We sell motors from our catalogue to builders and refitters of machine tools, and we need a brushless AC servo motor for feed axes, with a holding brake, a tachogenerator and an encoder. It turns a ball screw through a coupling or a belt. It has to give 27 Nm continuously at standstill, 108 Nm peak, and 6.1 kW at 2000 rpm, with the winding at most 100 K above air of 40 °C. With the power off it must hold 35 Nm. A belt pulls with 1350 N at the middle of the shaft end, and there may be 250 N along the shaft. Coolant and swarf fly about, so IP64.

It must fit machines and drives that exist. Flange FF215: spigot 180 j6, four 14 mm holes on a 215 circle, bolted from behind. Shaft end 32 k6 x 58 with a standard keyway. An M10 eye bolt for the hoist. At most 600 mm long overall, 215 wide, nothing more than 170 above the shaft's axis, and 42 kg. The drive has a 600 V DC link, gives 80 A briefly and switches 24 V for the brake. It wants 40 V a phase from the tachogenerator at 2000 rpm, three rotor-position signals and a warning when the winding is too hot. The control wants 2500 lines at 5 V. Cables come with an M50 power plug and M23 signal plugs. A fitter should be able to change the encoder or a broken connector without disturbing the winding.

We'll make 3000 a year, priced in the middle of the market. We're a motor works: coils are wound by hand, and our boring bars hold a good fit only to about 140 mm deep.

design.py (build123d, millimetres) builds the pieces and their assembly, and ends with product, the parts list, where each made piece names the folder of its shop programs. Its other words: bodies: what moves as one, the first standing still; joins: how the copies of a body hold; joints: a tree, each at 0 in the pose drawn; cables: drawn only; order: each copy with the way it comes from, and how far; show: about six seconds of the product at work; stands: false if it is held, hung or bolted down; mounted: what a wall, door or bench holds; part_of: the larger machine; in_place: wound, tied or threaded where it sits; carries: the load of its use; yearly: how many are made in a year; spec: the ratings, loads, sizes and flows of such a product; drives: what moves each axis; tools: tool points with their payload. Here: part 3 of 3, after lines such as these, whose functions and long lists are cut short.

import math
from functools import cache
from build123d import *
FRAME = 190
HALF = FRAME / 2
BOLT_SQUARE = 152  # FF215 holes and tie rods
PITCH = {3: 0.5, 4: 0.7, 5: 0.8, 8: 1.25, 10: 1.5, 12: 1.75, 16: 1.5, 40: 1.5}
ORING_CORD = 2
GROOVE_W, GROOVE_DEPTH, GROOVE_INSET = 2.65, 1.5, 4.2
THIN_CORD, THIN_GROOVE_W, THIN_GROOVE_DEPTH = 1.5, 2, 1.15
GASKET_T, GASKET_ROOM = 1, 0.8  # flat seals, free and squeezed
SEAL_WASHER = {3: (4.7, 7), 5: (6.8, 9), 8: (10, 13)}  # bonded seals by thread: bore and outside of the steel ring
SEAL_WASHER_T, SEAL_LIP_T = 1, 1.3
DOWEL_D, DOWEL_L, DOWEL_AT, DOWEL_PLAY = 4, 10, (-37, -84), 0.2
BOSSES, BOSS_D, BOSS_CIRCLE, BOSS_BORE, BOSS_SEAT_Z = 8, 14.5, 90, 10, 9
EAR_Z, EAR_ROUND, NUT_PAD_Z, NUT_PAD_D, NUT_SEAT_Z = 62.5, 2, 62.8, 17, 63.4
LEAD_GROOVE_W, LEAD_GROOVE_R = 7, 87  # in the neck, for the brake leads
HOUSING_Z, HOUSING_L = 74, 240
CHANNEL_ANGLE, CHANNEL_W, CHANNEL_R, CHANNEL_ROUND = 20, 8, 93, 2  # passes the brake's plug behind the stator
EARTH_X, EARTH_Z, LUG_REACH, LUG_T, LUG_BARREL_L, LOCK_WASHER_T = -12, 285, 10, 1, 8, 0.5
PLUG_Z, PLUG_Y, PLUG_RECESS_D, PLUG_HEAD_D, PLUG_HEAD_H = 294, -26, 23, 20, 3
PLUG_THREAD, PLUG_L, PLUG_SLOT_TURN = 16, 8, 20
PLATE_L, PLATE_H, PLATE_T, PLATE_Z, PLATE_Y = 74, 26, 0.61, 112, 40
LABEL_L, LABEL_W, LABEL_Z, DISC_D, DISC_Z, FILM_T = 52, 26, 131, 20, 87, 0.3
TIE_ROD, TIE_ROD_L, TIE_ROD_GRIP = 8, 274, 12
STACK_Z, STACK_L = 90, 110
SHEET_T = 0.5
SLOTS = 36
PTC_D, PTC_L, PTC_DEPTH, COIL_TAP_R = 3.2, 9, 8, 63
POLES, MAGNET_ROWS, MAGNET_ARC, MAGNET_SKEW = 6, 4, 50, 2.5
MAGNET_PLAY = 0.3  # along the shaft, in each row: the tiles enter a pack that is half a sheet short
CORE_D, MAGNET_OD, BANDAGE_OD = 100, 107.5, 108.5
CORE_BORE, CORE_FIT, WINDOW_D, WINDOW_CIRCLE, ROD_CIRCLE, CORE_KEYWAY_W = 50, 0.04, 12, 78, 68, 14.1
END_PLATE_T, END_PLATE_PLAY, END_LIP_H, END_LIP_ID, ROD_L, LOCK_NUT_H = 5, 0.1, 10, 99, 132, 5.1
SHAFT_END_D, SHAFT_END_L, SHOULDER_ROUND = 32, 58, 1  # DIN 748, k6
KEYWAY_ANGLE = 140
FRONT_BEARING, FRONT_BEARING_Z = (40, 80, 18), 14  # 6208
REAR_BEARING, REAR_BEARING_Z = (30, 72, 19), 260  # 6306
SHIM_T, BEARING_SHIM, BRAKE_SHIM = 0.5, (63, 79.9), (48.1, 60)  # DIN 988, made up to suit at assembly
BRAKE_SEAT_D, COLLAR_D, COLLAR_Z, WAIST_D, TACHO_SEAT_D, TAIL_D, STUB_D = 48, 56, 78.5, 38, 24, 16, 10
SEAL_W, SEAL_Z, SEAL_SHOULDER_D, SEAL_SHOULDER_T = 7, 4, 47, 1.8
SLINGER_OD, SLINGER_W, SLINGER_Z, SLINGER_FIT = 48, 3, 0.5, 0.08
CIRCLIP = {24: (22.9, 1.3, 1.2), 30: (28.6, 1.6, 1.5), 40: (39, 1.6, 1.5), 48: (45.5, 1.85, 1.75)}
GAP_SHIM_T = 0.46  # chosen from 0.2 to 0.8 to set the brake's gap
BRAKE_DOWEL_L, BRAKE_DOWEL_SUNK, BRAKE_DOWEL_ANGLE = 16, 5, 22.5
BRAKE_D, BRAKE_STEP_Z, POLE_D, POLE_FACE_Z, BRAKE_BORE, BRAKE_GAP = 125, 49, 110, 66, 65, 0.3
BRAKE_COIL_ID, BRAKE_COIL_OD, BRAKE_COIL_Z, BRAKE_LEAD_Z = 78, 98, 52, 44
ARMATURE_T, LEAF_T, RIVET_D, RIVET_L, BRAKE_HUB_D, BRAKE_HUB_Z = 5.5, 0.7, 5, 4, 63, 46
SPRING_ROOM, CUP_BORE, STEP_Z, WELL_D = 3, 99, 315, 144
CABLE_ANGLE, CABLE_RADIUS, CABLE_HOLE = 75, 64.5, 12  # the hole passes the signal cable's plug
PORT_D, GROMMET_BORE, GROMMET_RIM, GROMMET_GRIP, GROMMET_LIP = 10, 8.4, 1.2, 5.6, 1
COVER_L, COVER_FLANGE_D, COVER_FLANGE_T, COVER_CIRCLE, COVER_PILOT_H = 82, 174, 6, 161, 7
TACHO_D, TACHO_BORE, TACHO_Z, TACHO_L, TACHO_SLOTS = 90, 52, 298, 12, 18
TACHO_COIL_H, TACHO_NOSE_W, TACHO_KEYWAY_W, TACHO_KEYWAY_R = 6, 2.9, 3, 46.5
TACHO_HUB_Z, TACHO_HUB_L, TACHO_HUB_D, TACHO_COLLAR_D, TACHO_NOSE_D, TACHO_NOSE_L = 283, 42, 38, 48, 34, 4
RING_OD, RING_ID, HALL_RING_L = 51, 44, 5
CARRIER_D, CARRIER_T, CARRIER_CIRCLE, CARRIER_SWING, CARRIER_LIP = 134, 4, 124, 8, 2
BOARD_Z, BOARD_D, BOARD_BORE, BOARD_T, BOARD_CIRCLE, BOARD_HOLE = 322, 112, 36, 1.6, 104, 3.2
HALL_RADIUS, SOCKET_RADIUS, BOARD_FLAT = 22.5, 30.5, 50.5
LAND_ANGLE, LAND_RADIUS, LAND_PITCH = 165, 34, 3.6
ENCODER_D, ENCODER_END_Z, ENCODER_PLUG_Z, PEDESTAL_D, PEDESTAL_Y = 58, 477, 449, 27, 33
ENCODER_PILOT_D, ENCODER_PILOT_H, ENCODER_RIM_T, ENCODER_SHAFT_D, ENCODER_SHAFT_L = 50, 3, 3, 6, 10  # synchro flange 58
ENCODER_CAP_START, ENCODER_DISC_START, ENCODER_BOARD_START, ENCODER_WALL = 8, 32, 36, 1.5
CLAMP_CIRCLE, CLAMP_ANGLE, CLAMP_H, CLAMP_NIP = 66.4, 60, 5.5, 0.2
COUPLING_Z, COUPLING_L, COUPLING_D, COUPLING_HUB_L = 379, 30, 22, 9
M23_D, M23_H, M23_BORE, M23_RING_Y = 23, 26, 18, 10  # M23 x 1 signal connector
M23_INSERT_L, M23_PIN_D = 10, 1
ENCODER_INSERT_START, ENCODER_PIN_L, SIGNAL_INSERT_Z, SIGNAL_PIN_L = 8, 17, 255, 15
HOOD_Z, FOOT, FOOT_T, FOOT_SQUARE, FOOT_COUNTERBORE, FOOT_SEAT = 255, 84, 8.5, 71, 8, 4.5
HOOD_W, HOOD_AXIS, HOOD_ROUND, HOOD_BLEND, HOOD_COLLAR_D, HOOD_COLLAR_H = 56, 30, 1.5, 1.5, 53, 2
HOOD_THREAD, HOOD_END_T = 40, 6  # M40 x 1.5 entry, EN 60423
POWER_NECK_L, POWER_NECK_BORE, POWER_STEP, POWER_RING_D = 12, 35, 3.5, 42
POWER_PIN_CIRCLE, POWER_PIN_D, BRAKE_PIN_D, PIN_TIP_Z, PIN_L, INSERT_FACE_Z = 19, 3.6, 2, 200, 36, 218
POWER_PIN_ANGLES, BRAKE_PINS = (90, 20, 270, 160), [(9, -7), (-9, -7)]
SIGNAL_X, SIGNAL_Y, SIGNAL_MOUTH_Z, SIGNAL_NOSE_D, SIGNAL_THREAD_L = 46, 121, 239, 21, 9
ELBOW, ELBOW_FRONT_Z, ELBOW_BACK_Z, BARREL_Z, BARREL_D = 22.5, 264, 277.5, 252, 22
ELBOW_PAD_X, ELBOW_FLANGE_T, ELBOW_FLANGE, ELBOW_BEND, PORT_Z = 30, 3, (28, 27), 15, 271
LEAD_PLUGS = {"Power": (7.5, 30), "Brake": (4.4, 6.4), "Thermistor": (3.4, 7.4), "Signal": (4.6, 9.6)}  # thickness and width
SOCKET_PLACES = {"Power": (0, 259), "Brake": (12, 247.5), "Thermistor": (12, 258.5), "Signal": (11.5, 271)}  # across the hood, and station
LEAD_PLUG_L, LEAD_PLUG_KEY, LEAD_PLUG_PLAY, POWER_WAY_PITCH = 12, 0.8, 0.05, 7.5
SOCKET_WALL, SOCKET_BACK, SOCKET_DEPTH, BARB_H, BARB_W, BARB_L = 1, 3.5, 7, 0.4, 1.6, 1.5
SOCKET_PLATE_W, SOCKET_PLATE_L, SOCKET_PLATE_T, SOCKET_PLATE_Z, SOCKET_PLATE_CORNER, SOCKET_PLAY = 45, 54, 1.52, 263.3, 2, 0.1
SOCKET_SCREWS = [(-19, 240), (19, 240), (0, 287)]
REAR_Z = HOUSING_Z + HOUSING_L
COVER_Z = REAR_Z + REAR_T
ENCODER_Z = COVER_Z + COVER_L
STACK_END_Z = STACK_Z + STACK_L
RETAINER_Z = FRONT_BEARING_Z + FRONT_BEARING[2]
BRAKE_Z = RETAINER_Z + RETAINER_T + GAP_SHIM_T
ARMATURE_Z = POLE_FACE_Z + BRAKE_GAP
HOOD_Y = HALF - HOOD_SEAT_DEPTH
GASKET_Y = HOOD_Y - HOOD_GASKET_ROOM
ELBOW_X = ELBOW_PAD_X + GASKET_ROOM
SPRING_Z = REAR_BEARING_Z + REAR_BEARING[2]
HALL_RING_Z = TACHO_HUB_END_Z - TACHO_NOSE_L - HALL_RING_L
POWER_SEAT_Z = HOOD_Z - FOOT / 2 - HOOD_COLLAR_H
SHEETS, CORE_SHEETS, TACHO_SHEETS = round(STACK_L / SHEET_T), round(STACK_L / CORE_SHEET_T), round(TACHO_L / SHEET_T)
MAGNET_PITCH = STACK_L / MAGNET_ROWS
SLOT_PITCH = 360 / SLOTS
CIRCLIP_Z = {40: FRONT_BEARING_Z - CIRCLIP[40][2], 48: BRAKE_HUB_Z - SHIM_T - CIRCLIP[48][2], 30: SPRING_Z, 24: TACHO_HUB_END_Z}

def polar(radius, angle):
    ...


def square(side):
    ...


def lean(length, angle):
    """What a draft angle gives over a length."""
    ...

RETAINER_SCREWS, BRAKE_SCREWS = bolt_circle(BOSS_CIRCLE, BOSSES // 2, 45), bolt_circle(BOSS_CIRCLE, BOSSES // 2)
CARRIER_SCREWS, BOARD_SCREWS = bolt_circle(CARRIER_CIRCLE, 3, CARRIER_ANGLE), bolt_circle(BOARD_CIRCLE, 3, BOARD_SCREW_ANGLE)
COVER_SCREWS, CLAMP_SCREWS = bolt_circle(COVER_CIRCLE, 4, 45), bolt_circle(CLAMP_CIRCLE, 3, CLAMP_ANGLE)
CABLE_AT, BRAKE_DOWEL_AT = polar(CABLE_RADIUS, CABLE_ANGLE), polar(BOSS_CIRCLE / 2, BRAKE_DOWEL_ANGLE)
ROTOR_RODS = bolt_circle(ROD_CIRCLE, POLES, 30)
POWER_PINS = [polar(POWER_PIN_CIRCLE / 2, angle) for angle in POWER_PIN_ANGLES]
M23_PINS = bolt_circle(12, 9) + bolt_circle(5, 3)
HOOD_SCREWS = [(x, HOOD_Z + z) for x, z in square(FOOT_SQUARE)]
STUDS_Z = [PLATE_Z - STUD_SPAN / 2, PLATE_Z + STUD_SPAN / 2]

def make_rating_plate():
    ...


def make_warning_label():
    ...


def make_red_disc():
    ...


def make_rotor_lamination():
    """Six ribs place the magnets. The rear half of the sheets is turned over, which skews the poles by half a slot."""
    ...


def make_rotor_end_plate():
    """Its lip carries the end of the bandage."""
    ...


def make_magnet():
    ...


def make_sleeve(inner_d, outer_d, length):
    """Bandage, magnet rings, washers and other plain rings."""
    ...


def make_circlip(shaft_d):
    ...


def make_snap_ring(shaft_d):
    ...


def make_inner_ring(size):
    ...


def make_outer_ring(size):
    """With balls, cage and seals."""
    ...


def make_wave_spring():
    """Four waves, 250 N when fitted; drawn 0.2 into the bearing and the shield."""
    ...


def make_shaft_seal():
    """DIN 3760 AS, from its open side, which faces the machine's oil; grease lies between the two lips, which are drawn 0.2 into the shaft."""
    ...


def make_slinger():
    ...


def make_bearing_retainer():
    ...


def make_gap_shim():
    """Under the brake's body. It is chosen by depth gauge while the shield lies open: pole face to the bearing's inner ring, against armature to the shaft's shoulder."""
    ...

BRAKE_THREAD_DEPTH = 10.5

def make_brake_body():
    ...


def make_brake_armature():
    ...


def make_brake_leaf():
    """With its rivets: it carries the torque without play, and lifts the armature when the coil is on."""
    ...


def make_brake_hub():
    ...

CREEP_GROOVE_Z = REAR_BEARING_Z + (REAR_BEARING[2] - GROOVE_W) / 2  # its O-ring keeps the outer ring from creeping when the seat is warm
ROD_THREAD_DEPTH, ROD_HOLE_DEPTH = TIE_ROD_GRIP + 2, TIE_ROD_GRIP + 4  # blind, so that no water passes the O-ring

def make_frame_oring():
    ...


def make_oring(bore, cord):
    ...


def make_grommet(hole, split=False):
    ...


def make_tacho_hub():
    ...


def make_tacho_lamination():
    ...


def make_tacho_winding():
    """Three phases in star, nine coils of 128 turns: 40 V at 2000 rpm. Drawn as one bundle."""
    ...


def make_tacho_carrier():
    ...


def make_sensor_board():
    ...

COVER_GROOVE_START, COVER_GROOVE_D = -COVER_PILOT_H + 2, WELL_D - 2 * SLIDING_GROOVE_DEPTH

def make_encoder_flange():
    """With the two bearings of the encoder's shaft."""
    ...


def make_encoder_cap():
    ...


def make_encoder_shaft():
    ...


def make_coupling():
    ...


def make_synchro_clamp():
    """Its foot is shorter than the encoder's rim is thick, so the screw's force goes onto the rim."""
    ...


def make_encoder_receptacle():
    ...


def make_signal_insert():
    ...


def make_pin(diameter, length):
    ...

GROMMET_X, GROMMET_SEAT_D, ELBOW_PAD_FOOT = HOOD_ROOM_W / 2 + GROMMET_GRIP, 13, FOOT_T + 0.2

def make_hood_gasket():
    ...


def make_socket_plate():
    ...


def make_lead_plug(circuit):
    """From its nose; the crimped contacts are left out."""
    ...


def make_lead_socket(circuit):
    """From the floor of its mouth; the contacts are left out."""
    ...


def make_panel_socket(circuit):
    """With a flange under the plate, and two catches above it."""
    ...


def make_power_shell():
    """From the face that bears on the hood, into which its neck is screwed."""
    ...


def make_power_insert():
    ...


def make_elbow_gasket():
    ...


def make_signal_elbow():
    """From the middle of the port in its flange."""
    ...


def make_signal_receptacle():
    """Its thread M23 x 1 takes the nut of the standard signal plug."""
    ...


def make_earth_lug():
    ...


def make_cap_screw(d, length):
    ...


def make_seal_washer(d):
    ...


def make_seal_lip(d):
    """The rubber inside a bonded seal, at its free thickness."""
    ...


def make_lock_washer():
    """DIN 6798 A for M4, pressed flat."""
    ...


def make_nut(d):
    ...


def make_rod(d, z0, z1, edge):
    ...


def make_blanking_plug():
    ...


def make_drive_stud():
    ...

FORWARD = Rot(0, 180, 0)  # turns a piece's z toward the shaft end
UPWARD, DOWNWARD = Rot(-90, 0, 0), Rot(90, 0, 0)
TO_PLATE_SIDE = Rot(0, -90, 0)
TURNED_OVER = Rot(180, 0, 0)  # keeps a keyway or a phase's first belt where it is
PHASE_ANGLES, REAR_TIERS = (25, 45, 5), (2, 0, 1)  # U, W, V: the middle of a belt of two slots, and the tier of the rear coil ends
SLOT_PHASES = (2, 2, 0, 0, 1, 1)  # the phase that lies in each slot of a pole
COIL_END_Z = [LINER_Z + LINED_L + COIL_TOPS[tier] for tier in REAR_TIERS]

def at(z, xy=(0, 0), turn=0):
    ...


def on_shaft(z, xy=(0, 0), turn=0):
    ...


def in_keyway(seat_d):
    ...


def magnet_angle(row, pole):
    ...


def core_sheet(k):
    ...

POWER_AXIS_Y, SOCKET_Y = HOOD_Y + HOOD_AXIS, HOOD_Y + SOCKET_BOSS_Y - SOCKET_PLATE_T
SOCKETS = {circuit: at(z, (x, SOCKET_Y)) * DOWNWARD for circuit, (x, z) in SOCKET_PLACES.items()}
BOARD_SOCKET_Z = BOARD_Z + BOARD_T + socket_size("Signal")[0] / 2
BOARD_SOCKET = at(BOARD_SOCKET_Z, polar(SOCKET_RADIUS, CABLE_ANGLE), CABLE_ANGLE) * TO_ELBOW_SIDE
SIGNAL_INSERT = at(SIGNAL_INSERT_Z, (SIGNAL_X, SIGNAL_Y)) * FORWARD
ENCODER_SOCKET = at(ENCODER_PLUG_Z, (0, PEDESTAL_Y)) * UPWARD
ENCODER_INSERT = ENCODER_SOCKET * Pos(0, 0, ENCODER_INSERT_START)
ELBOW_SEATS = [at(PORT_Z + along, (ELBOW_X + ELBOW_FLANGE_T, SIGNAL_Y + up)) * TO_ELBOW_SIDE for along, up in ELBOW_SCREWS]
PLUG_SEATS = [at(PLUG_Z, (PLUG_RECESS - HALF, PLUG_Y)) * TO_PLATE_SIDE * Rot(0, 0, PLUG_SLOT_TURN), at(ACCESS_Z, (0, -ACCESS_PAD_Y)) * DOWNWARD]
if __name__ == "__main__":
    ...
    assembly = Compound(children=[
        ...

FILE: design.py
        *[core_sheet(k) * make_rotor_lamination() for k in range(CORE_SHEETS)],  # Rotor lamination
        on_shaft(STACK_Z) * TURNED_OVER * make_rotor_end_plate(),  # Rotor end plate-1
        on_shaft(STACK_END_Z) * make_rotor_end_plate(),  # Rotor end plate-2
        *[on_shaft(STACK_Z + (STACK_L + ROD_L) / 2, xy) * make_rod(5, -ROD_L, 0, 0.6) for xy in ROTOR_RODS],  # Rotor rod
        *[on_shaft(STACK_Z - END_PLATE_T, xy) * FORWARD * make_nut(5) for xy in ROTOR_RODS],  # Rotor nut
        *[on_shaft(STACK_END_Z + END_PLATE_T, xy) * make_nut(5) for xy in ROTOR_RODS],  # Rotor nut
        *[on_shaft(STACK_Z + MAGNET_PLAY / 2 + row * MAGNET_PITCH, turn=magnet_angle(row, pole) - MAGNET_ARC / 2) * make_magnet() for row in range(MAGNET_ROWS) for pole in range(POLES)],  # Magnet
        on_shaft(STACK_Z - END_LIP_H + 1) * make_sleeve(MAGNET_OD, BANDAGE_OD, STACK_L + 2 * END_LIP_H - 2),  # Bandage-1
        in_keyway(CORE_BORE),  # Core key-1
        in_keyway(BRAKE_SEAT_D),  # Brake key-1
        in_keyway(TACHO_SEAT_D),  # Tacho key-1
        on_shaft(CIRCLIP_Z[40]) * make_snap_ring(40),  # Front bearing circlip-1
        on_shaft(CIRCLIP_Z[48]) * make_circlip(48),  # Brake circlip-1
        on_shaft(CIRCLIP_Z[30]) * make_circlip(30),  # Rear bearing circlip-1
        on_shaft(CIRCLIP_Z[24]) * make_circlip(24),  # Tacho circlip-1
        on_shaft(FRONT_BEARING_Z) * make_inner_ring(FRONT_BEARING),  # Front bearing inner ring-1
        at(FRONT_BEARING_Z) * make_outer_ring(FRONT_BEARING),  # Front bearing outer ring-1
        on_shaft(REAR_BEARING_Z) * make_inner_ring(REAR_BEARING),  # Rear bearing inner ring-1
        at(REAR_BEARING_Z) * make_outer_ring(REAR_BEARING),  # Rear bearing outer ring-1
        at(FRONT_BEARING_Z - SHIM_T) * make_sleeve(*BEARING_SHIM, SHIM_T),  # Bearing shim-1
        at(SPRING_Z) * make_wave_spring(),  # Wave spring-1
        at(CREEP_GROOVE_Z + GROOVE_W / 2) * make_oring(REAR_BEARING[1], ORING_CORD),  # Bearing O-ring-1
        at(SEAL_Z) * make_shaft_seal(),  # Shaft seal-1
        on_shaft(SLINGER_Z) * make_slinger(),  # Slinger-1
        at(RETAINER_Z) * make_bearing_retainer(),  # Bearing retainer-1
        at(BRAKE_Z - GAP_SHIM_T) * make_gap_shim(),  # Gap shim-1
        at(RETAINER_Z - BRAKE_DOWEL_SUNK, BRAKE_DOWEL_AT) * make_rod(DOWEL_D, 0, BRAKE_DOWEL_L, 0.4),  # Brake dowel-1
        *[at(BOSS_SEAT_Z, xy) * FORWARD * make_seal_washer(5) for xy in RETAINER_SCREWS + BRAKE_SCREWS],  # Hub washer
        *[at(BOSS_SEAT_Z, xy) * FORWARD * make_seal_lip(5) for xy in RETAINER_SCREWS + BRAKE_SCREWS],  # Hub washer lip
        *[at(BOSS_SEAT_Z - SEAL_WASHER_T, xy) * FORWARD * make_cap_screw(5, 30) for xy in RETAINER_SCREWS],  # Retainer screw
        *[at(BOSS_SEAT_Z - SEAL_WASHER_T, xy) * FORWARD * make_cap_screw(5, 40) for xy in BRAKE_SCREWS],  # Brake screw
        at(BRAKE_Z) * make_brake_body(),  # Brake body-1
        at(BRAKE_COIL_Z) * make_sleeve(BRAKE_COIL_ID, BRAKE_COIL_OD, POLE_FACE_Z - BRAKE_COIL_Z - 1),  # Brake coil-1
        on_shaft(ARMATURE_Z) * make_brake_armature(),  # Brake armature-1
        on_shaft(ARMATURE_Z + ARMATURE_T) * make_brake_leaf(),  # Brake leaf-1
        on_shaft(BRAKE_HUB_Z) * make_brake_hub(),  # Brake hub-1
        on_shaft(BRAKE_HUB_Z - SHIM_T) * make_sleeve(*BRAKE_SHIM, SHIM_T),  # Brake shim-1
        *[at(z, DOWEL_AT) * make_rod(DOWEL_D, 0, DOWEL_L, 0.4) for z in (HOUSING_Z - DOWEL_L / 2, REAR_Z - DOWEL_L / 2)],  # Dowel
        *[at(z) * make_frame_oring() for z in (HOUSING_Z - GROOVE_DEPTH / 2, REAR_Z + GROOVE_DEPTH / 2)],  # Frame O-ring
        *[at(REAR_Z + TIE_ROD_GRIP, xy) * make_rod(TIE_ROD, -TIE_ROD_L, 0, 0.6) for xy in square(BOLT_SQUARE)],  # Tie rod

        *[at(NUT_SEAT_Z, xy) * FORWARD * make_seal_washer(TIE_ROD) for xy in square(BOLT_SQUARE)],  # Tie rod washer
        *[at(NUT_SEAT_Z, xy) * FORWARD * make_seal_lip(TIE_ROD) for xy in square(BOLT_SQUARE)],  # Tie rod washer lip
        *[at(NUT_SEAT_Z - SEAL_WASHER_T, xy) * FORWARD * make_nut(TIE_ROD) for xy in square(BOLT_SQUARE)],  # Tie rod nut
        on_shaft(TACHO_HUB_Z) * make_tacho_hub(),  # Tacho hub-1
        on_shaft(TACHO_Z) * make_sleeve(RING_ID, RING_OD, TACHO_L),  # Tacho magnet ring-1
        on_shaft(HALL_RING_Z) * make_sleeve(TACHO_HUB_D, RING_OD, HALL_RING_L),  # Sensor magnet ring-1
        at(STEP_Z) * make_tacho_carrier(),  # Tacho carrier-1
        *[at(TACHO_Z + k * SHEET_T) * make_tacho_lamination() for k in range(TACHO_SHEETS)],  # Tacho lamination
        at(TACHO_Z) * make_tacho_winding(),  # Tacho winding-1
        *[at(STEP_Z + CARRIER_T, xy) * make_sleeve(4.3, 9, 0.8) for xy in CARRIER_SCREWS],  # Carrier washer
        *[at(STEP_Z + CARRIER_T + 0.8, xy) * make_cap_screw(4, 12) for xy in CARRIER_SCREWS],  # Carrier screw
        at(BOARD_Z) * make_sensor_board(),  # Sensor board-1
        BOARD_SOCKET * make_lead_socket("Signal"),  # Board socket-1
        BOARD_SOCKET * make_lead_plug("Signal"),  # Board plug-1
        *[at(BOARD_Z + BOARD_T, xy) * make_cap_screw(3, 8) for xy in BOARD_SCREWS],  # Board screw
        at(COVER_Z + COVER_GROOVE_START + GROOVE_W / 2) * make_oring(COVER_GROOVE_D, ORING_CORD),  # Cover O-ring-1
        *[at(COVER_Z + COVER_FLANGE_T, xy) * make_cap_screw(5, 16) for xy in COVER_SCREWS],  # Cover screw
        on_shaft(COUPLING_Z) * make_coupling(),  # Coupling-1
        at(ENCODER_Z) * make_encoder_flange(),  # Encoder flange-1
        at(ENCODER_Z) * make_encoder_cap(),  # Encoder cap-1
        on_shaft(ENCODER_Z) * make_encoder_shaft(),  # Encoder shaft-1
        on_shaft(ENCODER_Z + ENCODER_DISC_START) * make_sleeve(ENCODER_SHAFT_D, ENCODER_D - 16, 1),  # Encoder disc-1
        at(ENCODER_Z + ENCODER_BOARD_START) * make_sleeve(ENCODER_SHAFT_D + 4, ENCODER_D - 5, BOARD_T),  # Encoder board-1
        ENCODER_SOCKET * make_encoder_receptacle(),  # Encoder receptacle-1
        ENCODER_SOCKET * Pos(0, 0, M23_RING_Y) * make_oring(M23_D - 2, THIN_CORD),  # Encoder receptacle ring-1
        ENCODER_INSERT * make_signal_insert(),  # Encoder insert-1
        *[ENCODER_INSERT * Pos(x, y) * make_pin(M23_PIN_D, ENCODER_PIN_L) for x, y in M23_PINS],  # Encoder pin
        at(ENCODER_Z - THIN_GROOVE_DEPTH / 2) * make_oring(ENCODER_PILOT_D, THIN_CORD),  # Encoder O-ring-1
        *[at(ENCODER_Z, xy) * make_synchro_clamp() for xy in CLAMP_SCREWS],  # Synchro clamp
        *[at(ENCODER_Z + CLAMP_H, xy) * make_cap_screw(3, 10) for xy in CLAMP_SCREWS],  # Clamp screw
        *[seat * Pos(0, 0, GASKET_ROOM) * make_blanking_plug() for seat in PLUG_SEATS],  # Blanking plug
        *[seat * make_sleeve(PLUG_THREAD, PLUG_HEAD_D, GASKET_T) for seat in PLUG_SEATS],  # Plug seal
        at(EARTH_Z, (EARTH_X, GASKET_Y)) * UPWARD * Rot(0, 0, 90) * make_earth_lug(),  # Earth lug-1
        at(EARTH_Z, (EARTH_X, GASKET_Y + LUG_T)) * UPWARD * make_lock_washer(),  # Earth washer-1
        at(EARTH_Z, (EARTH_X, GASKET_Y + LUG_T + LOCK_WASHER_T)) * UPWARD * make_cap_screw(4, 8),  # Earth screw-1
        at(HOOD_Z, (0, GASKET_Y)) * UPWARD * make_hood_gasket(),  # Hood gasket-1
        *[at(z, (x, HOOD_Y + FOOT_SEAT)) * UPWARD * make_cap_screw(4, 12) for x, z in HOOD_SCREWS],  # Hood screw
        at(SOCKET_PLATE_Z, (0, SOCKET_Y + SOCKET_PLATE_T)) * DOWNWARD * make_socket_plate(),  # Socket plate-1
        *[at(z, (x, SOCKET_Y)) * DOWNWARD * make_cap_screw(3, 8) for x, z in SOCKET_SCREWS],  # Socket plate screw
        SOCKETS["Power"] * make_panel_socket("Power"),  # Power socket-1
        SOCKETS["Power"] * make_lead_plug("Power"),  # Power plug-1
        SOCKETS["Brake"] * make_panel_socket("Brake"),  # Brake socket-1
        SOCKETS["Brake"] * make_lead_plug("Brake"),  # Brake plug-1
        SOCKETS["Thermistor"] * make_panel_socket("Thermistor"),  # Thermistor socket-1
        SOCKETS["Thermistor"] * make_lead_plug("Thermistor"),  # Thermistor plug-1
        SOCKETS["Signal"] * make_panel_socket("Signal"),  # Signal socket-1
        SOCKETS["Signal"] * make_lead_plug("Signal"),  # Signal plug-1
        at(POWER_SEAT_Z, (0, POWER_AXIS_Y)) * make_power_shell(),  # Power receptacle-1
        at(POWER_SEAT_Z, (0, POWER_AXIS_Y)) * make_power_insert(),  # Power insert-1
        at(POWER_SEAT_Z - GROOVE_DEPTH / 2, (0, POWER_AXIS_Y)) * make_oring(POWER_RING_D, ORING_CORD),  # Power O-ring-1
        at(PORT_Z, (GROMMET_X, SIGNAL_Y)) * TO_PLATE_SIDE * make_grommet(PORT_D),  # Grommet-1
        at(STEP_Z, CABLE_AT) * FORWARD * make_grommet(CABLE_HOLE, split=True),  # Split grommet-1
        *[at(PIN_TIP_Z + PIN_L, (x, POWER_AXIS_Y + y)) * FORWARD * make_pin(POWER_PIN_D, PIN_L) for x, y in POWER_PINS],  # Power pin
        *[at(PIN_TIP_Z + PIN_L, (x, POWER_AXIS_Y + y)) * FORWARD * make_pin(BRAKE_PIN_D, PIN_L) for x, y in BRAKE_PINS],  # Brake pin
        at(PORT_Z, (ELBOW_PAD_X, SIGNAL_Y)) * make_elbow_gasket(),  # Elbow gasket-1
        at(PORT_Z, (ELBOW_X, SIGNAL_Y)) * make_signal_elbow(),  # Signal elbow-1
        at(BARREL_Z, (SIGNAL_X, SIGNAL_Y)) * FORWARD * make_signal_receptacle(),  # Signal receptacle-1
        SIGNAL_INSERT * make_signal_insert(),  # Signal insert-1
        *[SIGNAL_INSERT * Pos(x, y) * make_pin(M23_PIN_D, SIGNAL_PIN_L) for x, y in M23_PINS],  # Signal pin
        *[seat * make_seal_washer(3) for seat in ELBOW_SEATS],  # Elbow washer
        *[seat * make_seal_lip(3) for seat in ELBOW_SEATS],  # Elbow washer lip
        *[seat * Pos(0, 0, SEAL_WASHER_T) * make_cap_screw(3, 10) for seat in ELBOW_SEATS],  # Elbow screw
        at(PLATE_Z, (-HALF, PLATE_Y)) * TO_PLATE_SIDE * make_rating_plate(),  # Rating plate-1
        *[at(z, (-HALF - PLATE_T, PLATE_Y)) * TO_PLATE_SIDE * make_drive_stud() for z in STUDS_Z],  # Drive stud
        at(LABEL_Z, (0, HALF)) * UPWARD * make_warning_label(),  # Warning label-1
        at(DISC_Z, (0, HALF)) * UPWARD * make_red_disc(),  # Red disc-1
    ])


def copies(name, count):
    return [f"{name}-{k + 1}" for k in range(count)]


def point(x, y, z):
    """A point of the motor, in the product's frame."""
    return [round(-x, 2), round(z, 2), round(HALF + y, 2)]


def lead(d, colour, *corners):
    """A cable along straight runs, with a bend of over three diameters at each corner."""
    corners, radius = [Vector(point(*c)) for c in corners], 3.05 * d
    runs = [(b - a).normalized() for a, b in zip(corners, corners[1:])]
    stations = [(corners[0], runs[0])]
    for corner, before, after in zip(corners[1:], runs, runs[1:]):
        tangent = lean(radius, before.get_angle(after) / 2)
        stations += [(corner - before * tangent, before), (corner + after * tangent, after)]
    stations.append((corners[-1], runs[-1]))
    stations = [s for k, s in enumerate(stations) if k in (0, len(stations) - 1) or min((s[0] - stations[k - 1][0]).length, (s[0] - corners[-1]).length) > 2]
    return {"d": d, "finish": colour + " plastic", "through": [["frame", [round(v, 2) for v in p], [round(v, 3) for v in way]] for p, way in stations]}


POWER_LEAD_D, BRAKE_LEAD_D, SIGNAL_CABLE_D, PTC_LEAD_D, TACHO_LEAD_D = 3.6, 2, 5, 1.2, 0.8
PIN_END_Z, SOCKET_TOP_Y, PLUG_END_Y = PIN_TIP_Z + PIN_L, SOCKET_Y + SOCKET_BACK, SOCKET_Y - LEAD_PLUG_L
# Behind the coil ends every lead lies in a loop, so that the hood lifts 70 with its plugs in and the earth lead is the last to pull: power on one side
# of the axis, and signal cable, thermistor and brake leads on the other, each at a radius of its own
POWER_LOOP_R, SIGNAL_LOOP_R, PTC_LOOP_R, BRAKE_LOOP_R = 68, 64, 74, 82
PHASE_STARTS, PHASE_ENDS = (200, 160, 240), (260, 340, 300)  # the starts lie 120 electrical degrees apart, and each end opposite its start
PHASE_WAYS, PHASE_PINS, PHASE_LOOP_Z, EARTH_LOOP_Z = (1, 0, 2), (1, 2, 3), (283, 274, 292), 301
PHASE_COLOURS, EARTH_COLOUR, BRAKE_COLOURS = ("brown", "black", "grey"), "#9bb52c", {-1: "red", 1: "blue"}


def round_axis(radius, angle, z, aside=0):
    return (*(a + b for a, b in zip(polar(radius, angle), polar(aside, angle + 90))), z)


def socket_way(circuit, along, y):
    """A point above or below one way of a socket."""
    x, z = SOCKET_PLACES[circuit]
    return x, y, z + along


def power_way(k, y):
    return socket_way("Power", (k - 1.5) * POWER_WAY_PITCH, y)


def coil_tap(phase, angle, z=None, radius=COIL_TAP_R):
    return round_axis(radius, angle, z or COIL_END_Z[phase])


def power_tail(pin, k, colour):
    x, y, end = POWER_PINS[pin][0], POWER_AXIS_Y + POWER_PINS[pin][1], power_way(k, SOCKET_TOP_Y)
    return lead(POWER_LEAD_D, colour, (x, y, PIN_END_Z), (x, y, end[2]), end)


def phase_lead(phase):
    start, z, k = PHASE_STARTS[phase], PHASE_LOOP_Z[phase], PHASE_WAYS[phase]
    return lead(POWER_LEAD_D, PHASE_COLOURS[phase], power_way(k, PLUG_END_Y), power_way(k, POWER_LOOP_R), *[round_axis(POWER_LOOP_R, angle, z) for angle in range(120, start, 40)],
                coil_tap(phase, start, z), coil_tap(phase, start))


def star_link(phase, radius):
    """From the end of a phase to that of the middle one."""
    z, ends = COIL_END_Z[0] + 13, ((phase, PHASE_ENDS[phase]), (2, PHASE_ENDS[2]))
    return lead(POWER_LEAD_D, "black", coil_tap(*ends[0], radius=radius), coil_tap(*ends[0], z, radius), coil_tap(*ends[1], z, radius), coil_tap(*ends[1], radius=radius))


def earth_lead():
    x, z, outside = EARTH_X, EARTH_Z - LUG_REACH, POWER_LOOP_R + 10
    return lead(POWER_LEAD_D, EARTH_COLOUR, power_way(3, PLUG_END_Y), power_way(3, POWER_LOOP_R), round_axis(POWER_LOOP_R, 120, EARTH_LOOP_Z), round_axis(outside - 4, 155, EARTH_LOOP_Z),
                round_axis(outside, 155, z), round_axis(outside + 2, 125, z), (x, outside - 5, z), (x, GASKET_Y - LUG_BARREL_L, z))


def brake_tail(pin, side):
    x, y, end = BRAKE_PINS[pin][0], POWER_AXIS_Y + BRAKE_PINS[pin][1], socket_way("Brake", 1.5 * side, SOCKET_TOP_Y)
    across = [] if x > 0 else [(end[0] - 2, y + 3, end[2])]
    return lead(BRAKE_LEAD_D, BRAKE_COLOURS[side], (x, y, PIN_END_Z), (x, y, end[2]), *across, end)


def brake_lead(side):
    along = lambda r, z: round_axis(r, CHANNEL_ANGLE, z, -1.2 * side)
    groove, channel, loop = LEAD_GROOVE_R - BRAKE_LEAD_D / 2, CHANNEL_R - 2.5, EARTH_LOOP_Z + 1.2 * side
    return lead(BRAKE_LEAD_D, BRAKE_COLOURS[side], along(BRAKE_D / 2, BRAKE_LEAD_Z), along(groove, BRAKE_LEAD_Z), along(groove + 0.5, HOUSING_Z + 2), along(channel, STACK_Z - 4),
                along(channel, HOOD_Z), along(BRAKE_LOOP_R, loop), round_axis(BRAKE_LOOP_R, 45 + side, loop), round_axis(BRAKE_LOOP_R, 65 + side, HOOD_Z - 3 + 1.5 * side),
                socket_way("Brake", 1.5 * side, BRAKE_LOOP_R - 2), socket_way("Brake", 1.5 * side, PLUG_END_Y))


def thermistor_tail(side):
    across, high, z, end = SIGNAL_X + side * 1.2, SIGNAL_Y + 3.3, PORT_Z + side * 1.2, socket_way("Thermistor", 2 * side, SOCKET_TOP_Y)
    return lead(PTC_LEAD_D, "white", (across, high, SIGNAL_INSERT_Z), (across, high, z - 8.5), (across - 8.5, high, z), (end[0] + 4 - side, high, z),
                (end[0], high - 10, end[2]), end)


def thermistor_end(phase, side, z=None):
    return round_axis(COIL_TAP_R, PHASE_ANGLES[phase], z or COIL_END_Z[phase] + PTC_L - PTC_DEPTH, 0.8 * side)


def thermistor_link(first, second):
    z = COIL_END_Z[0] + 6
    return lead(PTC_LEAD_D, "white", thermistor_end(first, 1), thermistor_end(first, 1, z), thermistor_end(second, -1, z), thermistor_end(second, -1))


def thermistor_lead(phase, side, *angles):
    """From the plug, by these angles, to the first or the last of the three in series."""
    loop = EARTH_LOOP_Z - 5 - 2 * side
    return lead(PTC_LEAD_D, "white", socket_way("Thermistor", -2 * side, PLUG_END_Y), socket_way("Thermistor", -2 * side, PTC_LOOP_R - 2),
                *[round_axis(PTC_LOOP_R, angle, loop) for angle in angles], round_axis(PTC_LOOP_R, PHASE_ANGLES[phase], HOOD_Z - 3),
                thermistor_end(phase, side, COIL_END_Z[0] + 6), thermistor_end(phase, side))


def signal_cable():
    loop, plug = PHASE_LOOP_Z[2] - 2, round_axis(SOCKET_RADIUS + LEAD_PLUG_L, CABLE_ANGLE, BOARD_SOCKET_Z)
    return lead(SIGNAL_CABLE_D, "grey", socket_way("Signal", 0, PLUG_END_Y), socket_way("Signal", 0, SIGNAL_LOOP_R), round_axis(SIGNAL_LOOP_R, 30, HOOD_Z - 5),
                round_axis(SIGNAL_LOOP_R, 30, loop), (*CABLE_AT, loop), (*CABLE_AT, BOARD_SOCKET_Z + 1), plug)


def tacho_lead(k):
    return lead(TACHO_LEAD_D, "yellow", *[round_axis(LAND_RADIUS, LAND_ANGLE, z, (k - 1.5) * LAND_PITCH) for z in (TACHO_Z + TACHO_L + TACHO_COIL_H + 0.5, BOARD_Z)])


def made(folder, material, finish, **more):
    return {"folder": folder, "material": material, "finish": finish, **more}


def bought(name, material, finish, grams=None, **more):
    return {"bought": name, "material": material, "finish": finish, **({"grams": grams} if grams else {}), **more}


def seal_washer(place, d, finish):
    name = f"self-centring bonded sealing washer for M{d}, {SEAL_WASHER[d][1]} outside"
    return {f"{place} washer": bought(name, "steel", finish), f"{place} washer lip": bought(name, "rubber FKM", "black rubber")}


def thread(male, d, pitch, start, end):
    return {"male": male, "d": d, "pitch": pitch, "from": list(start), "to": list(end)}


def put(names, way, travel):
    return {"put": [names] if isinstance(names, str) else names, "from": list(way), "travel": travel}


def outward(angle):
    """The direction away from the shaft's axis."""
    x, y = polar(1, angle)
    return [round(-x, 4), 0, round(y, 4)]


PAINT = "#6f7f9f paint"
FRONT, REAR, ABOVE, BELOW, PLATE_SIDE, ELBOW_SIDE = (0, -1, 0), (0, 1, 0), (0, 0, 1), (0, 0, -1), (1, 0, 0), (-1, 0, 0)
STATOR_STACK, CORE_STACK, TACHO_STACK = copies("Stator lamination", SHEETS), copies("Rotor lamination", CORE_SHEETS), copies("Tacho lamination", TACHO_SHEETS)
MAGNETS, LINERS, WEDGES = copies("Magnet", POLES * MAGNET_ROWS), copies("Slot liner", SLOTS), copies("Slot wedge", SLOTS)
PHASES, THERMISTORS = [*copies("Phase winding", 2), "Middle phase winding-1"], copies("Thermistor", 3)
TIER_TAPES = ("Inner phase tape", "Middle phase tape", "Outer phase tape")
TAPES = [(f"{TIER_TAPES[2 - tier]}-1", f"{TIER_TAPES[tier]}-2") for tier in REAR_TIERS]  # of each phase
WIRE = "enamelled copper winding wire 0.95, class F, 600 V 16.5 A"
BRAKE = "permanent-magnet holding brake 24 V 1.1 A, 40 Nm"  # it comes in two loose halves
BRAKE_MAGNET, BRAKE_ROTOR = BRAKE + ": magnet body", BRAKE + ": armature on its hub"
LEAD_RATINGS = {"Power": "4 ways, 630 V 41 A", "Brake": "2 ways, 3 mm pitch", "Thermistor": "2 ways, 4 mm pitch", "Signal": "2 x 5 ways, 2 mm pitch"}
ENCODER = "incremental encoder 5 V 2500 lines, synchro flange 58, with radial M23 receptacle"
ENCODER_PARTS = ["Encoder flange-1", "Encoder cap-1", "Encoder shaft-1", "Encoder disc-1", "Encoder board-1", "Encoder receptacle-1", "Encoder receptacle ring-1",
                 "Encoder insert-1", *copies("Encoder pin", len(M23_PINS))]
POWER = "screw-in power receptacle with O-ring 42 x 2, entry thread M40, 630 V 60 A, 3 + PE + 2 pins"
POWER_PARTS = ["Power receptacle-1", "Power O-ring-1", "Power insert-1", *copies("Power pin", len(POWER_PINS)), *copies("Brake pin", len(BRAKE_PINS))]
SIGNAL = "angled signal receptacle M23 x 1, 12 pins, with flange gasket"
SIGNAL_PARTS = ["Signal elbow-1", "Elbow gasket-1", "Signal receptacle-1", "Signal insert-1", *copies("Signal pin", len(M23_PINS))]
BEARING_GRADE = "clearance C3, FKM lips, high-temperature grease to 160 C"
FRONT_BALLS, REAR_BALLS = f"deep-groove ball bearing 6208-2RS 40 x 80 x 18, {BEARING_GRADE}", f"deep-groove ball bearing 6306-2RS 30 x 72 x 19, {BEARING_GRADE}"
PLUG = "slotted blanking plug M16 x 1.5 with flat seal"
SHAFT_LOAD, SHAFT_THRUST = 1350, 250  # N: radial at the middle of the shaft end, and axial

product = {
    "name": "AC servo motor, frame 190, 27 Nm",
    "yearly": 3000,
    "pieces": {
        "Front shield": made("front_shield", "aluminium A356", "aluminium"),  # bare in front; its neck, ears and rim are painted like the housing
        "Housing": made("housing", "aluminium 6063-T6", PAINT),
        "Rear shield": made("rear_shield", "aluminium A380", PAINT, threads=[thread(False, TIE_ROD, PITCH[8], (x, y, 0), (x, y, ROD_THREAD_DEPTH)) for x, y in square(BOLT_SQUARE)]),
        "Rear cover": made("rear_cover", "aluminium A380", PAINT),
        "Hood": made("hood", "aluminium A380", PAINT),
        "Shaft": made("shaft", "steel C45", "steel"),
        "Stator lamination": made("stator_lamination", "electrical steel M400-50A", "steel"),
        "Rotor lamination": made("rotor_lamination", "steel DC01", "steel"),
        "Rotor end plate": made("rotor_end_plate", "aluminium A380", "aluminium"),
        "Slinger": made("slinger", "stainless steel 303", "stainless steel"),
        "Bearing retainer": made("bearing_retainer", "mild steel S235", "zinc steel"),
        "Gap shim": made("gap_shim", "stainless steel 304", "stainless steel"),
        "Socket plate": made("socket_plate", "stainless steel 304", "stainless steel"),
        "Tacho hub": made("tacho_hub", "free-cutting steel 11SMnPb30", "blackened steel"),
        "Tacho lamination": made("tacho_lamination", "electrical steel M400-50A", "steel"),
        "Tacho carrier": made("tacho_carrier", "aluminium A380", "aluminium"),
        "Sensor board": made("sensor_board", "FR4", "green plastic"),
        "Hood gasket": made("hood_gasket", "rubber FKM", "black rubber"),
        "Rating plate": made("rating_plate", "aluminium 5052-H32", "aluminium"),
        "Warning label": made("warning_label", "PET", "white plastic"),
        "Red disc": made("red_disc", "PET", "#f0566a plastic"),
        # Winding wire, banding tape and slot strips are bought by the metre, and wound or cut here; listed as they sit
        **{name: bought(WIRE, "copper", "copper", 1350) for name in ("Phase winding", "Middle phase winding")},
        **{name: bought("glass-backed mica tape for phase insulation, class F, lapped to 0.25", "PA6-GF30", "#e9e2c8 plastic") for name in TIER_TAPES},  # PA6-GF30 stands for it
        "Slot liner": bought("aramid paper slot liner 0.25", "PA6", "#e6dcb4 plastic", 1),  # PA6 stands for aramid paper
        "Slot wedge": bought("polyester glass slot wedge", "PBT-GF30", "#b98a3c plastic", 1.7),
        "Thermistor": bought("PTC thermistor 150 C, one of a DIN 44082 triplet with reinforced insulation", "silicone", "blue plastic"),  # a ceramic bead in a silicone sleeve
        "Magnet": bought("samarium-cobalt arc magnet", "steel", "dark grey paint", 39),
        "Bandage": bought("glass-fibre banding tape in epoxy", "PA6-GF30", "#cdb98a plastic", 40),  # PA6-GF30 stands for glass and epoxy
        "Rotor rod": {"bought": "ROD M5x132"},
        "Rotor nut": bought("all-metal lock nut ISO 7042 M5", "steel", "zinc steel", threads=[thread(False, 5, PITCH[5], (0, 0, 0), (0, 0, LOCK_NUT_H))]),
        "Core key": bought("parallel key DIN 6885 A 14 x 9 x 100", "steel C45", "steel"),
        "Brake key": bought("parallel key DIN 6885 A 14 x 9 x 25", "steel C45", "steel"),
        "Tacho key": bought("parallel key DIN 6885 A 8 x 7 x 25", "steel C45", "steel"),
        **{name + " circlip": bought(f"circlip DIN 471 {d} x {CIRCLIP[d][2]}", "spring steel", "blackened steel", flexible=True)
           for name, d in (("Brake", 48), ("Rear bearing", 30), ("Tacho", 24))},
        "Front bearing circlip": bought("snap ring SW 40 x 1.5", "spring steel", "blackened steel", flexible=True),
        "Front bearing inner ring": bought(FRONT_BALLS, "bearing steel 100Cr6", "steel", 110),
        "Front bearing outer ring": bought(FRONT_BALLS, "bearing steel 100Cr6", "steel", 260),
        "Rear bearing inner ring": bought(REAR_BALLS, "bearing steel 100Cr6", "steel", 100),
        "Rear bearing outer ring": bought(REAR_BALLS, "bearing steel 100Cr6", "steel", 250),
        "Bearing shim": bought("shim ring DIN 988 63 x 80 x 0.5", "steel", "steel"),  # made up so that the retainer nips the outer ring
        "Wave spring": bought("wave spring washer for a 72 bearing, 61 x 71 x 0.7, four waves, 5 high when free", "spring steel", "blackened steel", flexible=True),
        "Bearing O-ring": bought("O-ring 72 x 2 FKM", "rubber FKM", "black rubber"),  # fitted with grease
        "Shaft seal": bought("radial shaft seal DIN 3760 AS 40 x 50 x 7 FKM, with dust lip, greased", "rubber FKM", "#5a3428 rubber", 10),
        **seal_washer("Hub", 5, "zinc steel"),
        "Retainer screw": {"bought": "ISO4762 M5x30", "finish": "zinc steel"},  # all eight hub screws are tightened to 3.5 Nm
        "Brake screw": {"bought": "ISO4762 M5x40", "finish": "zinc steel"},
        "Brake body": bought(BRAKE_MAGNET, "steel", "zinc steel", 1160, threads=[thread(False, 5, PITCH[5], (x, y, 0), (x, y, BRAKE_THREAD_DEPTH)) for x, y in BRAKE_SCREWS]),
        "Brake coil": bought(BRAKE_MAGNET, "copper", "copper", 230),
        "Brake armature": bought(BRAKE_ROTOR, "steel", "steel", 265),
        "Brake leaf": bought(BRAKE_ROTOR, "spring steel", "blackened steel", 15),
        "Brake hub": bought(BRAKE_ROTOR, "steel", "zinc steel", 580),
        "Brake shim": bought("shim ring DIN 988 48 x 60 x 0.5", "steel", "steel"),  # fills up to the circlip
        "Brake dowel": {"bought": "ISO2338 4x16"},
        "Dowel": {"bought": "ISO2338 4x10"},
        "Frame O-ring": bought("O-ring 218 x 2 FKM", "rubber FKM", "black rubber"),
        "Tie rod": {"bought": "ROD M8x274", "finish": PAINT},  # a plain rod of class 8.8 with threaded ends, painted at its tip only
        **seal_washer("Tie rod", TIE_ROD, PAINT),
        "Tie rod nut": {"bought": "ISO4032 M8", "finish": PAINT},  # tightened to 9 Nm only: the hot housing stretches the rods further
        "Tacho magnet ring": bought("six-pole magnet ring 51 x 44 x 12", "steel", "dark grey paint", 50),
        "Sensor magnet ring": bought("six-pole face magnet ring 51 x 38 x 5", "steel", "dark grey paint", 36),
        "Tacho winding": bought("enamelled copper winding wire 0.3, tachogenerator 40 V", "copper", "copper", 80),
        "Carrier washer": {"bought": "ISO7089 M4"},
        "Carrier screw": {"bought": "ISO4762 M4x12"},
        "Board socket": bought("keyed side-entry board socket, 2 x 5 ways, 2 mm pitch, 125 C", "PA6-GF30 V0", "white plastic", 1),
        "Board plug": bought("keyed crimp plug, 2 x 5 ways, 2 mm pitch, 125 C", "PA6-GF30 V0", "white plastic", 1),
        "Board screw": {"bought": "ISO4762 M3x8"},
        "Cover O-ring": bought("O-ring 140 x 2 FKM", "rubber FKM", "black rubber"),
        "Cover screw": {"bought": "ISO4762 M5x16", "finish": PAINT},
        "Coupling": bought("bellows coupling 10 to 6, with two clamp hubs", "stainless steel 304", "stainless steel", 30),
        "Encoder flange": bought(ENCODER, "aluminium", "aluminium", 125),
        "Encoder cap": bought(ENCODER, "aluminium", "#ee2f3c paint", 55),
        "Encoder shaft": bought(ENCODER, "stainless steel 303", "stainless steel", 15),
        "Encoder disc": bought(ENCODER, "glass", "clear", 4),
        "Encoder board": bought(ENCODER, "FR4", "green plastic", 10),
        "Encoder receptacle": bought(ENCODER, "brass", "chrome", 38),
        "Encoder receptacle ring": bought(ENCODER, "rubber FKM", "black rubber"),
        "Encoder insert": bought(ENCODER, "PBT-GF30", "black plastic"),
        "Encoder pin": bought(ENCODER, "brass", "brass"),
        "Encoder O-ring": {"bought": "ORING 50x1.5"},
        "Synchro clamp": bought("synchro flange clamp, step 2.8", "stainless steel 303", "stainless steel"),
        "Clamp screw": {"bought": "ISO4762 M3x10"},
        "Blanking plug": bought(PLUG, "brass", PAINT, threads=[thread(True, PLUG_THREAD, PITCH[16], (0, 0, 0), (0, 0, -PLUG_L))]),
        "Plug seal": bought(PLUG, "rubber FKM", "black rubber"),
        "Earth lug": bought("angled ring terminal M4 for 4 mm2", "copper", "tin"),  # on bare metal: the housing is masked under the hood
        "Earth washer": bought("serrated lock washer DIN 6798 A 4.3", "spring steel", "zinc steel"),
        "Earth screw": {"bought": "ISO4762 M4x8"},
        "Hood screw": {"bought": "ISO4762 M4x12", "finish": PAINT},
        "Power receptacle": bought(POWER, "aluminium", "aluminium", threads=[thread(True, HOOD_THREAD, PITCH[40], (0, 0, 0), (0, 0, HOOD_COLLAR_H + HOOD_END_T + 1))]),
        "Power O-ring": bought(POWER, "rubber FKM", "black rubber"),
        "Power insert": bought(POWER, "PA6-GF30 V0", "#24242c plastic"),
        "Grommet": bought("sleeve grommet for a hole of 10, grip 5.6", "rubber FKM", "black rubber"),
        "Split grommet": bought("split sleeve grommet for a hole of 12, grip 5.6", "rubber FKM", "black rubber"),
        **{f"{name} socket": bought(f"keyed snap-in panel socket, {rating}, 125 C", "PA6-GF30 V0", "white plastic") for name, rating in LEAD_RATINGS.items()},
        **{f"{name} plug": bought(f"keyed crimp plug, {rating}, 125 C", "PA6-GF30 V0", "white plastic") for name, rating in LEAD_RATINGS.items()},
        "Socket plate screw": {"bought": "ISO4762 M3x8"},
        "Power pin": bought(POWER, "brass", "brass"),
        "Brake pin": bought(POWER, "brass", "brass"),
        "Signal elbow": bought(SIGNAL, "zinc", PAINT),
        "Elbow gasket": bought(SIGNAL, "rubber FKM", "black rubber"),
        "Signal receptacle": bought(SIGNAL, "brass", "chrome"),
        "Signal insert": bought(SIGNAL, "PBT-GF30", "black plastic"),
        "Signal pin": bought(SIGNAL, "brass", "brass"),
        **seal_washer("Elbow", 3, PAINT),
        "Elbow screw": {"bought": "ISO4762 M3x10", "finish": PAINT},
        "Drive stud": bought("grooved drive stud ISO 8746 2 x 5", "steel", "zinc steel"),
    },
    "bodies": {
        "frame": ["Housing-1"],
        "rotor": ["Shaft-1", *CORE_STACK, *copies("Rotor end plate", 2), *copies("Rotor rod", POLES), *copies("Rotor nut", 2 * POLES), *MAGNETS, "Bandage-1",
                  "Core key-1", "Brake key-1", "Tacho key-1", "Front bearing circlip-1", "Brake circlip-1", "Rear bearing circlip-1", "Tacho circlip-1",
                  "Front bearing inner ring-1", "Rear bearing inner ring-1", "Slinger-1", "Brake armature-1", "Brake leaf-1", "Brake hub-1", "Brake shim-1",
                  "Tacho hub-1", "Tacho magnet ring-1", "Sensor magnet ring-1", "Coupling-1", "Encoder shaft-1", "Encoder disc-1"],
    },
    # Every screw, plug, receptacle and tie rod goes in with a threadlocker that also seals, save the earth screw; left out of the joins
    "joins": [
        *[[a, b, "weld"] for a, b in zip(STATOR_STACK, STATOR_STACK[1:])],  # TIG seams in the four grooves
        *[[sheet, "Housing-1", "press"] for sheet in STATOR_STACK],  # shrunk in
        *[[liner, STATOR_STACK[0], "glue"] for liner in LINERS],
        *[[wedge, PHASES[SLOT_PHASES[k % len(SLOT_PHASES)]], "glue"] for k, wedge in enumerate(WEDGES)],
        *[[phase, LINERS[int(angle / SLOT_PITCH)], "glue"] for phase, angle in zip(PHASES, PHASE_ANGLES)],
        *[[piece, phase, "glue"] for phase, tapes, thermistor in zip(PHASES, TAPES, THERMISTORS) for piece in (*tapes, thermistor)],
        *[[sheet, "Shaft-1", "press"] for sheet in CORE_STACK],  # shrunk on as one pack, which the rods hold together
        *[[magnet, CORE_STACK[round((k // POLES + 0.5) * CORE_SHEETS / MAGNET_ROWS - 0.5)], "glue"] for k, magnet in enumerate(MAGNETS)],
        *[["Bandage-1", plate, "glue"] for plate in copies("Rotor end plate", 2)],
        *[[piece, "Shaft-1", "press"] for piece in ("Front bearing inner ring-1", "Rear bearing inner ring-1", "Slinger-1", "Brake hub-1", "Tacho hub-1")],
        ["Shaft seal-1", "Front shield-1", "press"], ["Brake dowel-1", "Front shield-1", "press"],
        *[[dowel, "Housing-1", "press"] for dowel in copies("Dowel", 2)],
        ["Tacho magnet ring-1", "Tacho hub-1", "glue"], ["Sensor magnet ring-1", "Tacho hub-1", "glue"],
        *[[a, b, "glue"] for a, b in zip(["Tacho carrier-1", *TACHO_STACK], TACHO_STACK)],  # bonding varnish
        ["Tacho winding-1", TACHO_STACK[0], "glue"],
        ["Board socket-1", "Sensor board-1", "solder"], ["Board plug-1", "Board socket-1", "snap"],
        *[join for name in LEAD_PLUGS for join in ([f"{name} socket-1", "Socket plate-1", "snap"], [f"{name} plug-1", f"{name} socket-1", "snap"])],
        ["Coupling-1", "Shaft-1", "clamp"], ["Coupling-1", "Encoder shaft-1", "clamp"],
        ["Grommet-1", "Hood-1", "snap"], ["Split grommet-1", "Rear shield-1", "snap"],
        *[[stud, "Housing-1", "press"] for stud in copies("Drive stud", 2)],
        ["Warning label-1", "Housing-1", "glue"], ["Red disc-1", "Housing-1", "glue"],
    ],
    "joints": [{"name": "shaft", "type": "hinge", "on": "frame", "moves": "rotor", "at": point(0, 0, 0), "axis": list(FRONT)}],
    "drives": [{"joint": "shaft", "by": [PHASES[0], MAGNETS[0]], "rated": 27, "peak": 108, "speed": 2000 * 6, "brake": True}],  # 2000 rpm rated; 2700 at most
    "tools": [{"on": "Shaft-1", "at": point(0, 0, -SHAFT_END_L / 2), "payload_kg": round(SHAFT_LOAD / 9.81)}],

    # The drive, its fuses and contactor and the stop button stand in the machine's cabinet; the stop blocks the pulses and drops the brake supply.
    # 600 V DC link, 16.5 A, 80 A briefly: power receptacle U, V, W -> power socket and plug -> 4 mm2 leads -> phase windings, linked in star;
    #   PE -> the same plug's leading contact -> earth lug on the housing, to which hood, shields and cover are bonded by their bare joint faces.
    # 24 V 1.1 A, the drive's brake output: the two thin pins of the power receptacle -> brake socket and plug -> double-insulated leads in the housing's
    #   channel and the neck's groove -> brake coil.
    # 15 V 60 mA, the drive's sensor supply: signal receptacle -> signal socket and plug -> ten-core cable -> board plug and socket -> Hall switches; the same
    #   cable takes back their three outputs and the tachogenerator's three phases and star, which four leads bring to the board.
    # Three thermistors in series, one in each phase: double-insulated leads -> thermistor plug and socket -> signal receptacle -> the drive's PTC input.
    # 5 V 150 mA, the control's encoder input: encoder receptacle -> encoder board.
    "cables": [
        *[power_tail(PHASE_PINS[k], PHASE_WAYS[k], PHASE_COLOURS[k]) for k in range(3)], power_tail(0, 3, EARTH_COLOUR),
        *[phase_lead(k) for k in range(3)], star_link(0, COIL_TAP_R - 2.5), star_link(1, COIL_TAP_R + 2.5), earth_lead(),
        brake_tail(0, -1), brake_tail(1, 1), brake_lead(-1), brake_lead(1),
        lead(SIGNAL_CABLE_D, "grey", (SIGNAL_X, SIGNAL_Y, SIGNAL_INSERT_Z), (SIGNAL_X, SIGNAL_Y, PORT_Z), socket_way("Signal", 0, SIGNAL_Y), socket_way("Signal", 0, SOCKET_TOP_Y)),
        signal_cable(),
        thermistor_tail(-1), thermistor_tail(1), thermistor_lead(2, -1, 60, 30, 5), thermistor_link(2, 0), thermistor_link(0, 1), thermistor_lead(1, 1, 56, 45),
        *[tacho_lead(k) for k in range(4)],
        lead(1.5, "grey", (0, 12, ENCODER_Z + ENCODER_BOARD_START + BOARD_T), (0, 12, ENCODER_PLUG_Z + 10), (0, PEDESTAL_Y - 2, ENCODER_PLUG_Z + 3),
             (0, PEDESTAL_Y + ENCODER_INSERT_START, ENCODER_PLUG_Z + 3)),
    ],
    # Every lead has its plug before its piece goes in, and is tied as it is laid. The brake's plug is drawn through the channel on a cord as the rotor enters;
    # the signal cable comes with the rear shield; the hood is wired on the bench, and the four plugs go in while it is held over the opening.
    # The rotor is balanced before the brake's armature goes on.
    "order": [
        {"put": ["Housing-1"]},
        {"group": "stator", "steps": [
            {"put": STATOR_STACK[:1]}, *[put(sheet, REAR, 15) for sheet in STATOR_STACK[1:]],
            put(LINERS, FRONT, 120),
            *[{"put": [phase], "in_place": "wound"} for phase in PHASES],
            put(WEDGES, FRONT, 160), put(THERMISTORS, REAR, 35),
            *[{"put": [tape], "in_place": "wound"} for tapes in TAPES for tape in tapes]]},
        put("@stator", FRONT, 175),  # into the heated housing
        put("Dowel-1", FRONT, 15), put("Dowel-2", REAR, 15),
        {"group": "rotor", "steps": [
            {"put": ["Shaft-1"]},
            put("Core key-1", outward(KEYWAY_ANGLE), 40),
            {"group": "core", "steps": [
                {"put": ["Rotor end plate-1"]}, *[put(sheet, REAR, 15) for sheet in CORE_STACK], put("Rotor end plate-2", REAR, 15), put(copies("Rotor rod", POLES), REAR, 140),
                put(copies("Rotor nut", POLES), FRONT, 20), put(copies("Rotor nut", 2 * POLES)[POLES:], REAR, 20)]},
            put("@core", REAR, 320),
            *[put(magnet, outward(KEYWAY_ANGLE + magnet_angle(*divmod(k, POLES))), 20) for k, magnet in enumerate(MAGNETS)],
            {"put": ["Bandage-1"], "in_place": "wound"},
            put("Brake key-1", outward(KEYWAY_ANGLE), 40), put(["Brake armature-1", "Brake leaf-1", "Brake hub-1"], FRONT, 145), put("Brake shim-1", FRONT, 110),
            put("Brake circlip-1", FRONT, 110),
            put(["Rear bearing inner ring-1", "Rear bearing outer ring-1"], REAR, 140), put("Rear bearing circlip-1", REAR, 120),
            put("Tacho key-1", outward(KEYWAY_ANGLE), 40),
            put("Tacho hub-1", REAR, 115),  # pressed on bare, by its nose, while the shaft's drive end stands on the anvil
            put("Tacho magnet ring-1", REAR, 100), put("Sensor magnet ring-1", REAR, 80),  # bonded only now: the press fit widens their seats, and they are brittle
            put("Tacho circlip-1", REAR, 80),
            {"group": "drive end", "steps": [
                {"put": ["Front shield-1"]}, put("Brake dowel-1", REAR, 70), put("Bearing shim-1", REAR, 80),
                put(["Front bearing inner ring-1", "Front bearing outer ring-1"], REAR, 80), put("Bearing retainer-1", REAR, 65), put("Gap shim-1", REAR, 60),
                put(["Brake body-1", "Brake coil-1"], REAR, 60),
                *[put([f"Hub washer-{k + 1}", f"Hub washer lip-{k + 1}"], FRONT, 20) for k in range(BOSSES)],
                put(copies("Retainer screw", 4), FRONT, 45), put(copies("Brake screw", 4), FRONT, 60), put("Frame O-ring-1", REAR, 20)]},
            put("@drive end", FRONT, 155),  # pressed on by a tube that passes the hub's bore and bears on the inner ring
            put("Front bearing circlip-1", FRONT, 80), put("Shaft seal-1", FRONT, 75), put("Slinger-1", FRONT, 70)]},
        put("@rotor", FRONT, 330),
        {"group": "rear end", "steps": [{"put": ["Rear shield-1"]}, put("Split grommet-1", REAR, 30), put("Wave spring-1", FRONT, 35), put("Bearing O-ring-1", FRONT, 25),
                                        put("Frame O-ring-2", FRONT, 65), put(copies("Tie rod", 4), FRONT, 20)]},
        put("@rear end", REAR, 345),
        *[{"put": [f"Tie rod {piece}-{k + 1}" for piece in pieces], "path": [[0, -20, 0], [40 * v for v in outward(45 + 90 * k)]]}
          for k in range(4) for pieces in (("washer", "washer lip"), ("nut",))],
        {"group": "tacho stack", "steps": [{"put": TACHO_STACK[:1]}, *[put(sheet, REAR, 15) for sheet in TACHO_STACK[1:]], {"put": ["Tacho winding-1"], "in_place": "wound"}]},
        {"group": "board", "steps": [{"put": ["Sensor board-1"]}, put("Board socket-1", REAR, 15)]},
        {"group": "tacho stator", "steps": [{"put": ["Tacho carrier-1"]}, put("@tacho stack", REAR, 40), put("@board", REAR, 20), put(copies("Board screw", 3), REAR, 25)]},
        put("@tacho stator", REAR, 110), put(copies("Carrier washer", 3), REAR, 25), put(copies("Carrier screw", 3), REAR, 35), put("Board plug-1", outward(CABLE_ANGLE), 10),
        put("Earth lug-1", ABOVE, 20), put("Earth washer-1", ABOVE, 20), put("Earth screw-1", ABOVE, 25), put("Hood gasket-1", ABOVE, 20),
        {"group": "hood", "steps": [{"put": ["Hood-1"]}, put(POWER_PARTS, FRONT, 35),
                                    put("Grommet-1", ELBOW_SIDE, 15), put(SIGNAL_PARTS, ELBOW_SIDE, 25),
                                    *[{"put": [f"Elbow washer-{k}", f"Elbow washer lip-{k}"], "path": [[-0.5, 0, 0], [0, way, 0]]} for k, way in ((1, -60), (2, 30))],
                                    put(copies("Elbow screw", 2), ELBOW_SIDE, 40),
                                    {"group": "sockets", "steps": [{"put": ["Socket plate-1"]}, put([f"{name} socket-1" for name in LEAD_PLUGS], BELOW, 15)]},
                                    put("@sockets", BELOW, 20), put(copies("Socket plate screw", 3), BELOW, 20), put([f"{name} plug-1" for name in LEAD_PLUGS], BELOW, 15)]},
        put("@hood", ABOVE, 30), put(copies("Hood screw", 4), ABOVE, 70),
        {"group": "cover", "steps": [{"put": ["Rear cover-1"]}, put("Cover O-ring-1", FRONT, 15)]},
        put("@cover", REAR, 75), put(copies("Cover screw", 4), REAR, 30),
        {"group": "encoder", "steps": [{"put": ENCODER_PARTS}, put("Encoder O-ring-1", FRONT, 20), put("Coupling-1", FRONT, 20)]},
        put("@encoder", REAR, 45),
        *[put(clamp, outward(CLAMP_ANGLE + 120 * k), 20) for k, clamp in enumerate(copies("Synchro clamp", 3))], put(copies("Clamp screw", 3), REAR, 70),
        put(["Blanking plug-1", "Plug seal-1"], PLATE_SIDE, 20), put(["Blanking plug-2", "Plug seal-2"], BELOW, 20),
        put("Rating plate-1", PLATE_SIDE, 15), put(copies("Drive stud", 2), PLATE_SIDE, 15), put(["Warning label-1", "Red disc-1"], ABOVE, 15),
    ],
    "show": [{"move": {"shaft": 90}, "seconds": 0.8}, {"move": {"shaft": 180}, "seconds": 0.8}, {"move": {"shaft": 1080}, "seconds": 2.4}, {"move": {"shaft": 0}, "seconds": 2.4}],
    "carries": [{"on": ["Shaft-1"], "newtons": SHAFT_LOAD}],
    "stands": False,
    "mounted": ["Front shield-1"],
    "part_of": "machine tool feed axis",
    "spec": {
        "size": [FRAME, ENCODER_END_Z + SHAFT_END_L, HALF + HOOD_Y + HOOD_AXIS + HOOD_W / 2],
        "grams": 37000,  # an estimate: about 36 kg with brake, and 1 kg of encoder and cover
        "volts": 600, "watts": 6100, "ip": 64,  # the watts are the shaft's output at 2000 rpm and 100 K of winding rise
        "mates": [["Front shield-1", "PCD 215"]],
        "loads": [{"on": "Shaft-1", "newtons": SHAFT_LOAD, "way": list(BELOW), "at": point(0, 0, -SHAFT_END_L / 2)},
                  {"on": "Shaft-1", "newtons": SHAFT_THRUST, "way": list(REAR), "at": point(0, 0, -SHAFT_END_L)}, {"joint": "shaft", "newton_metres": 108}],
    },
}
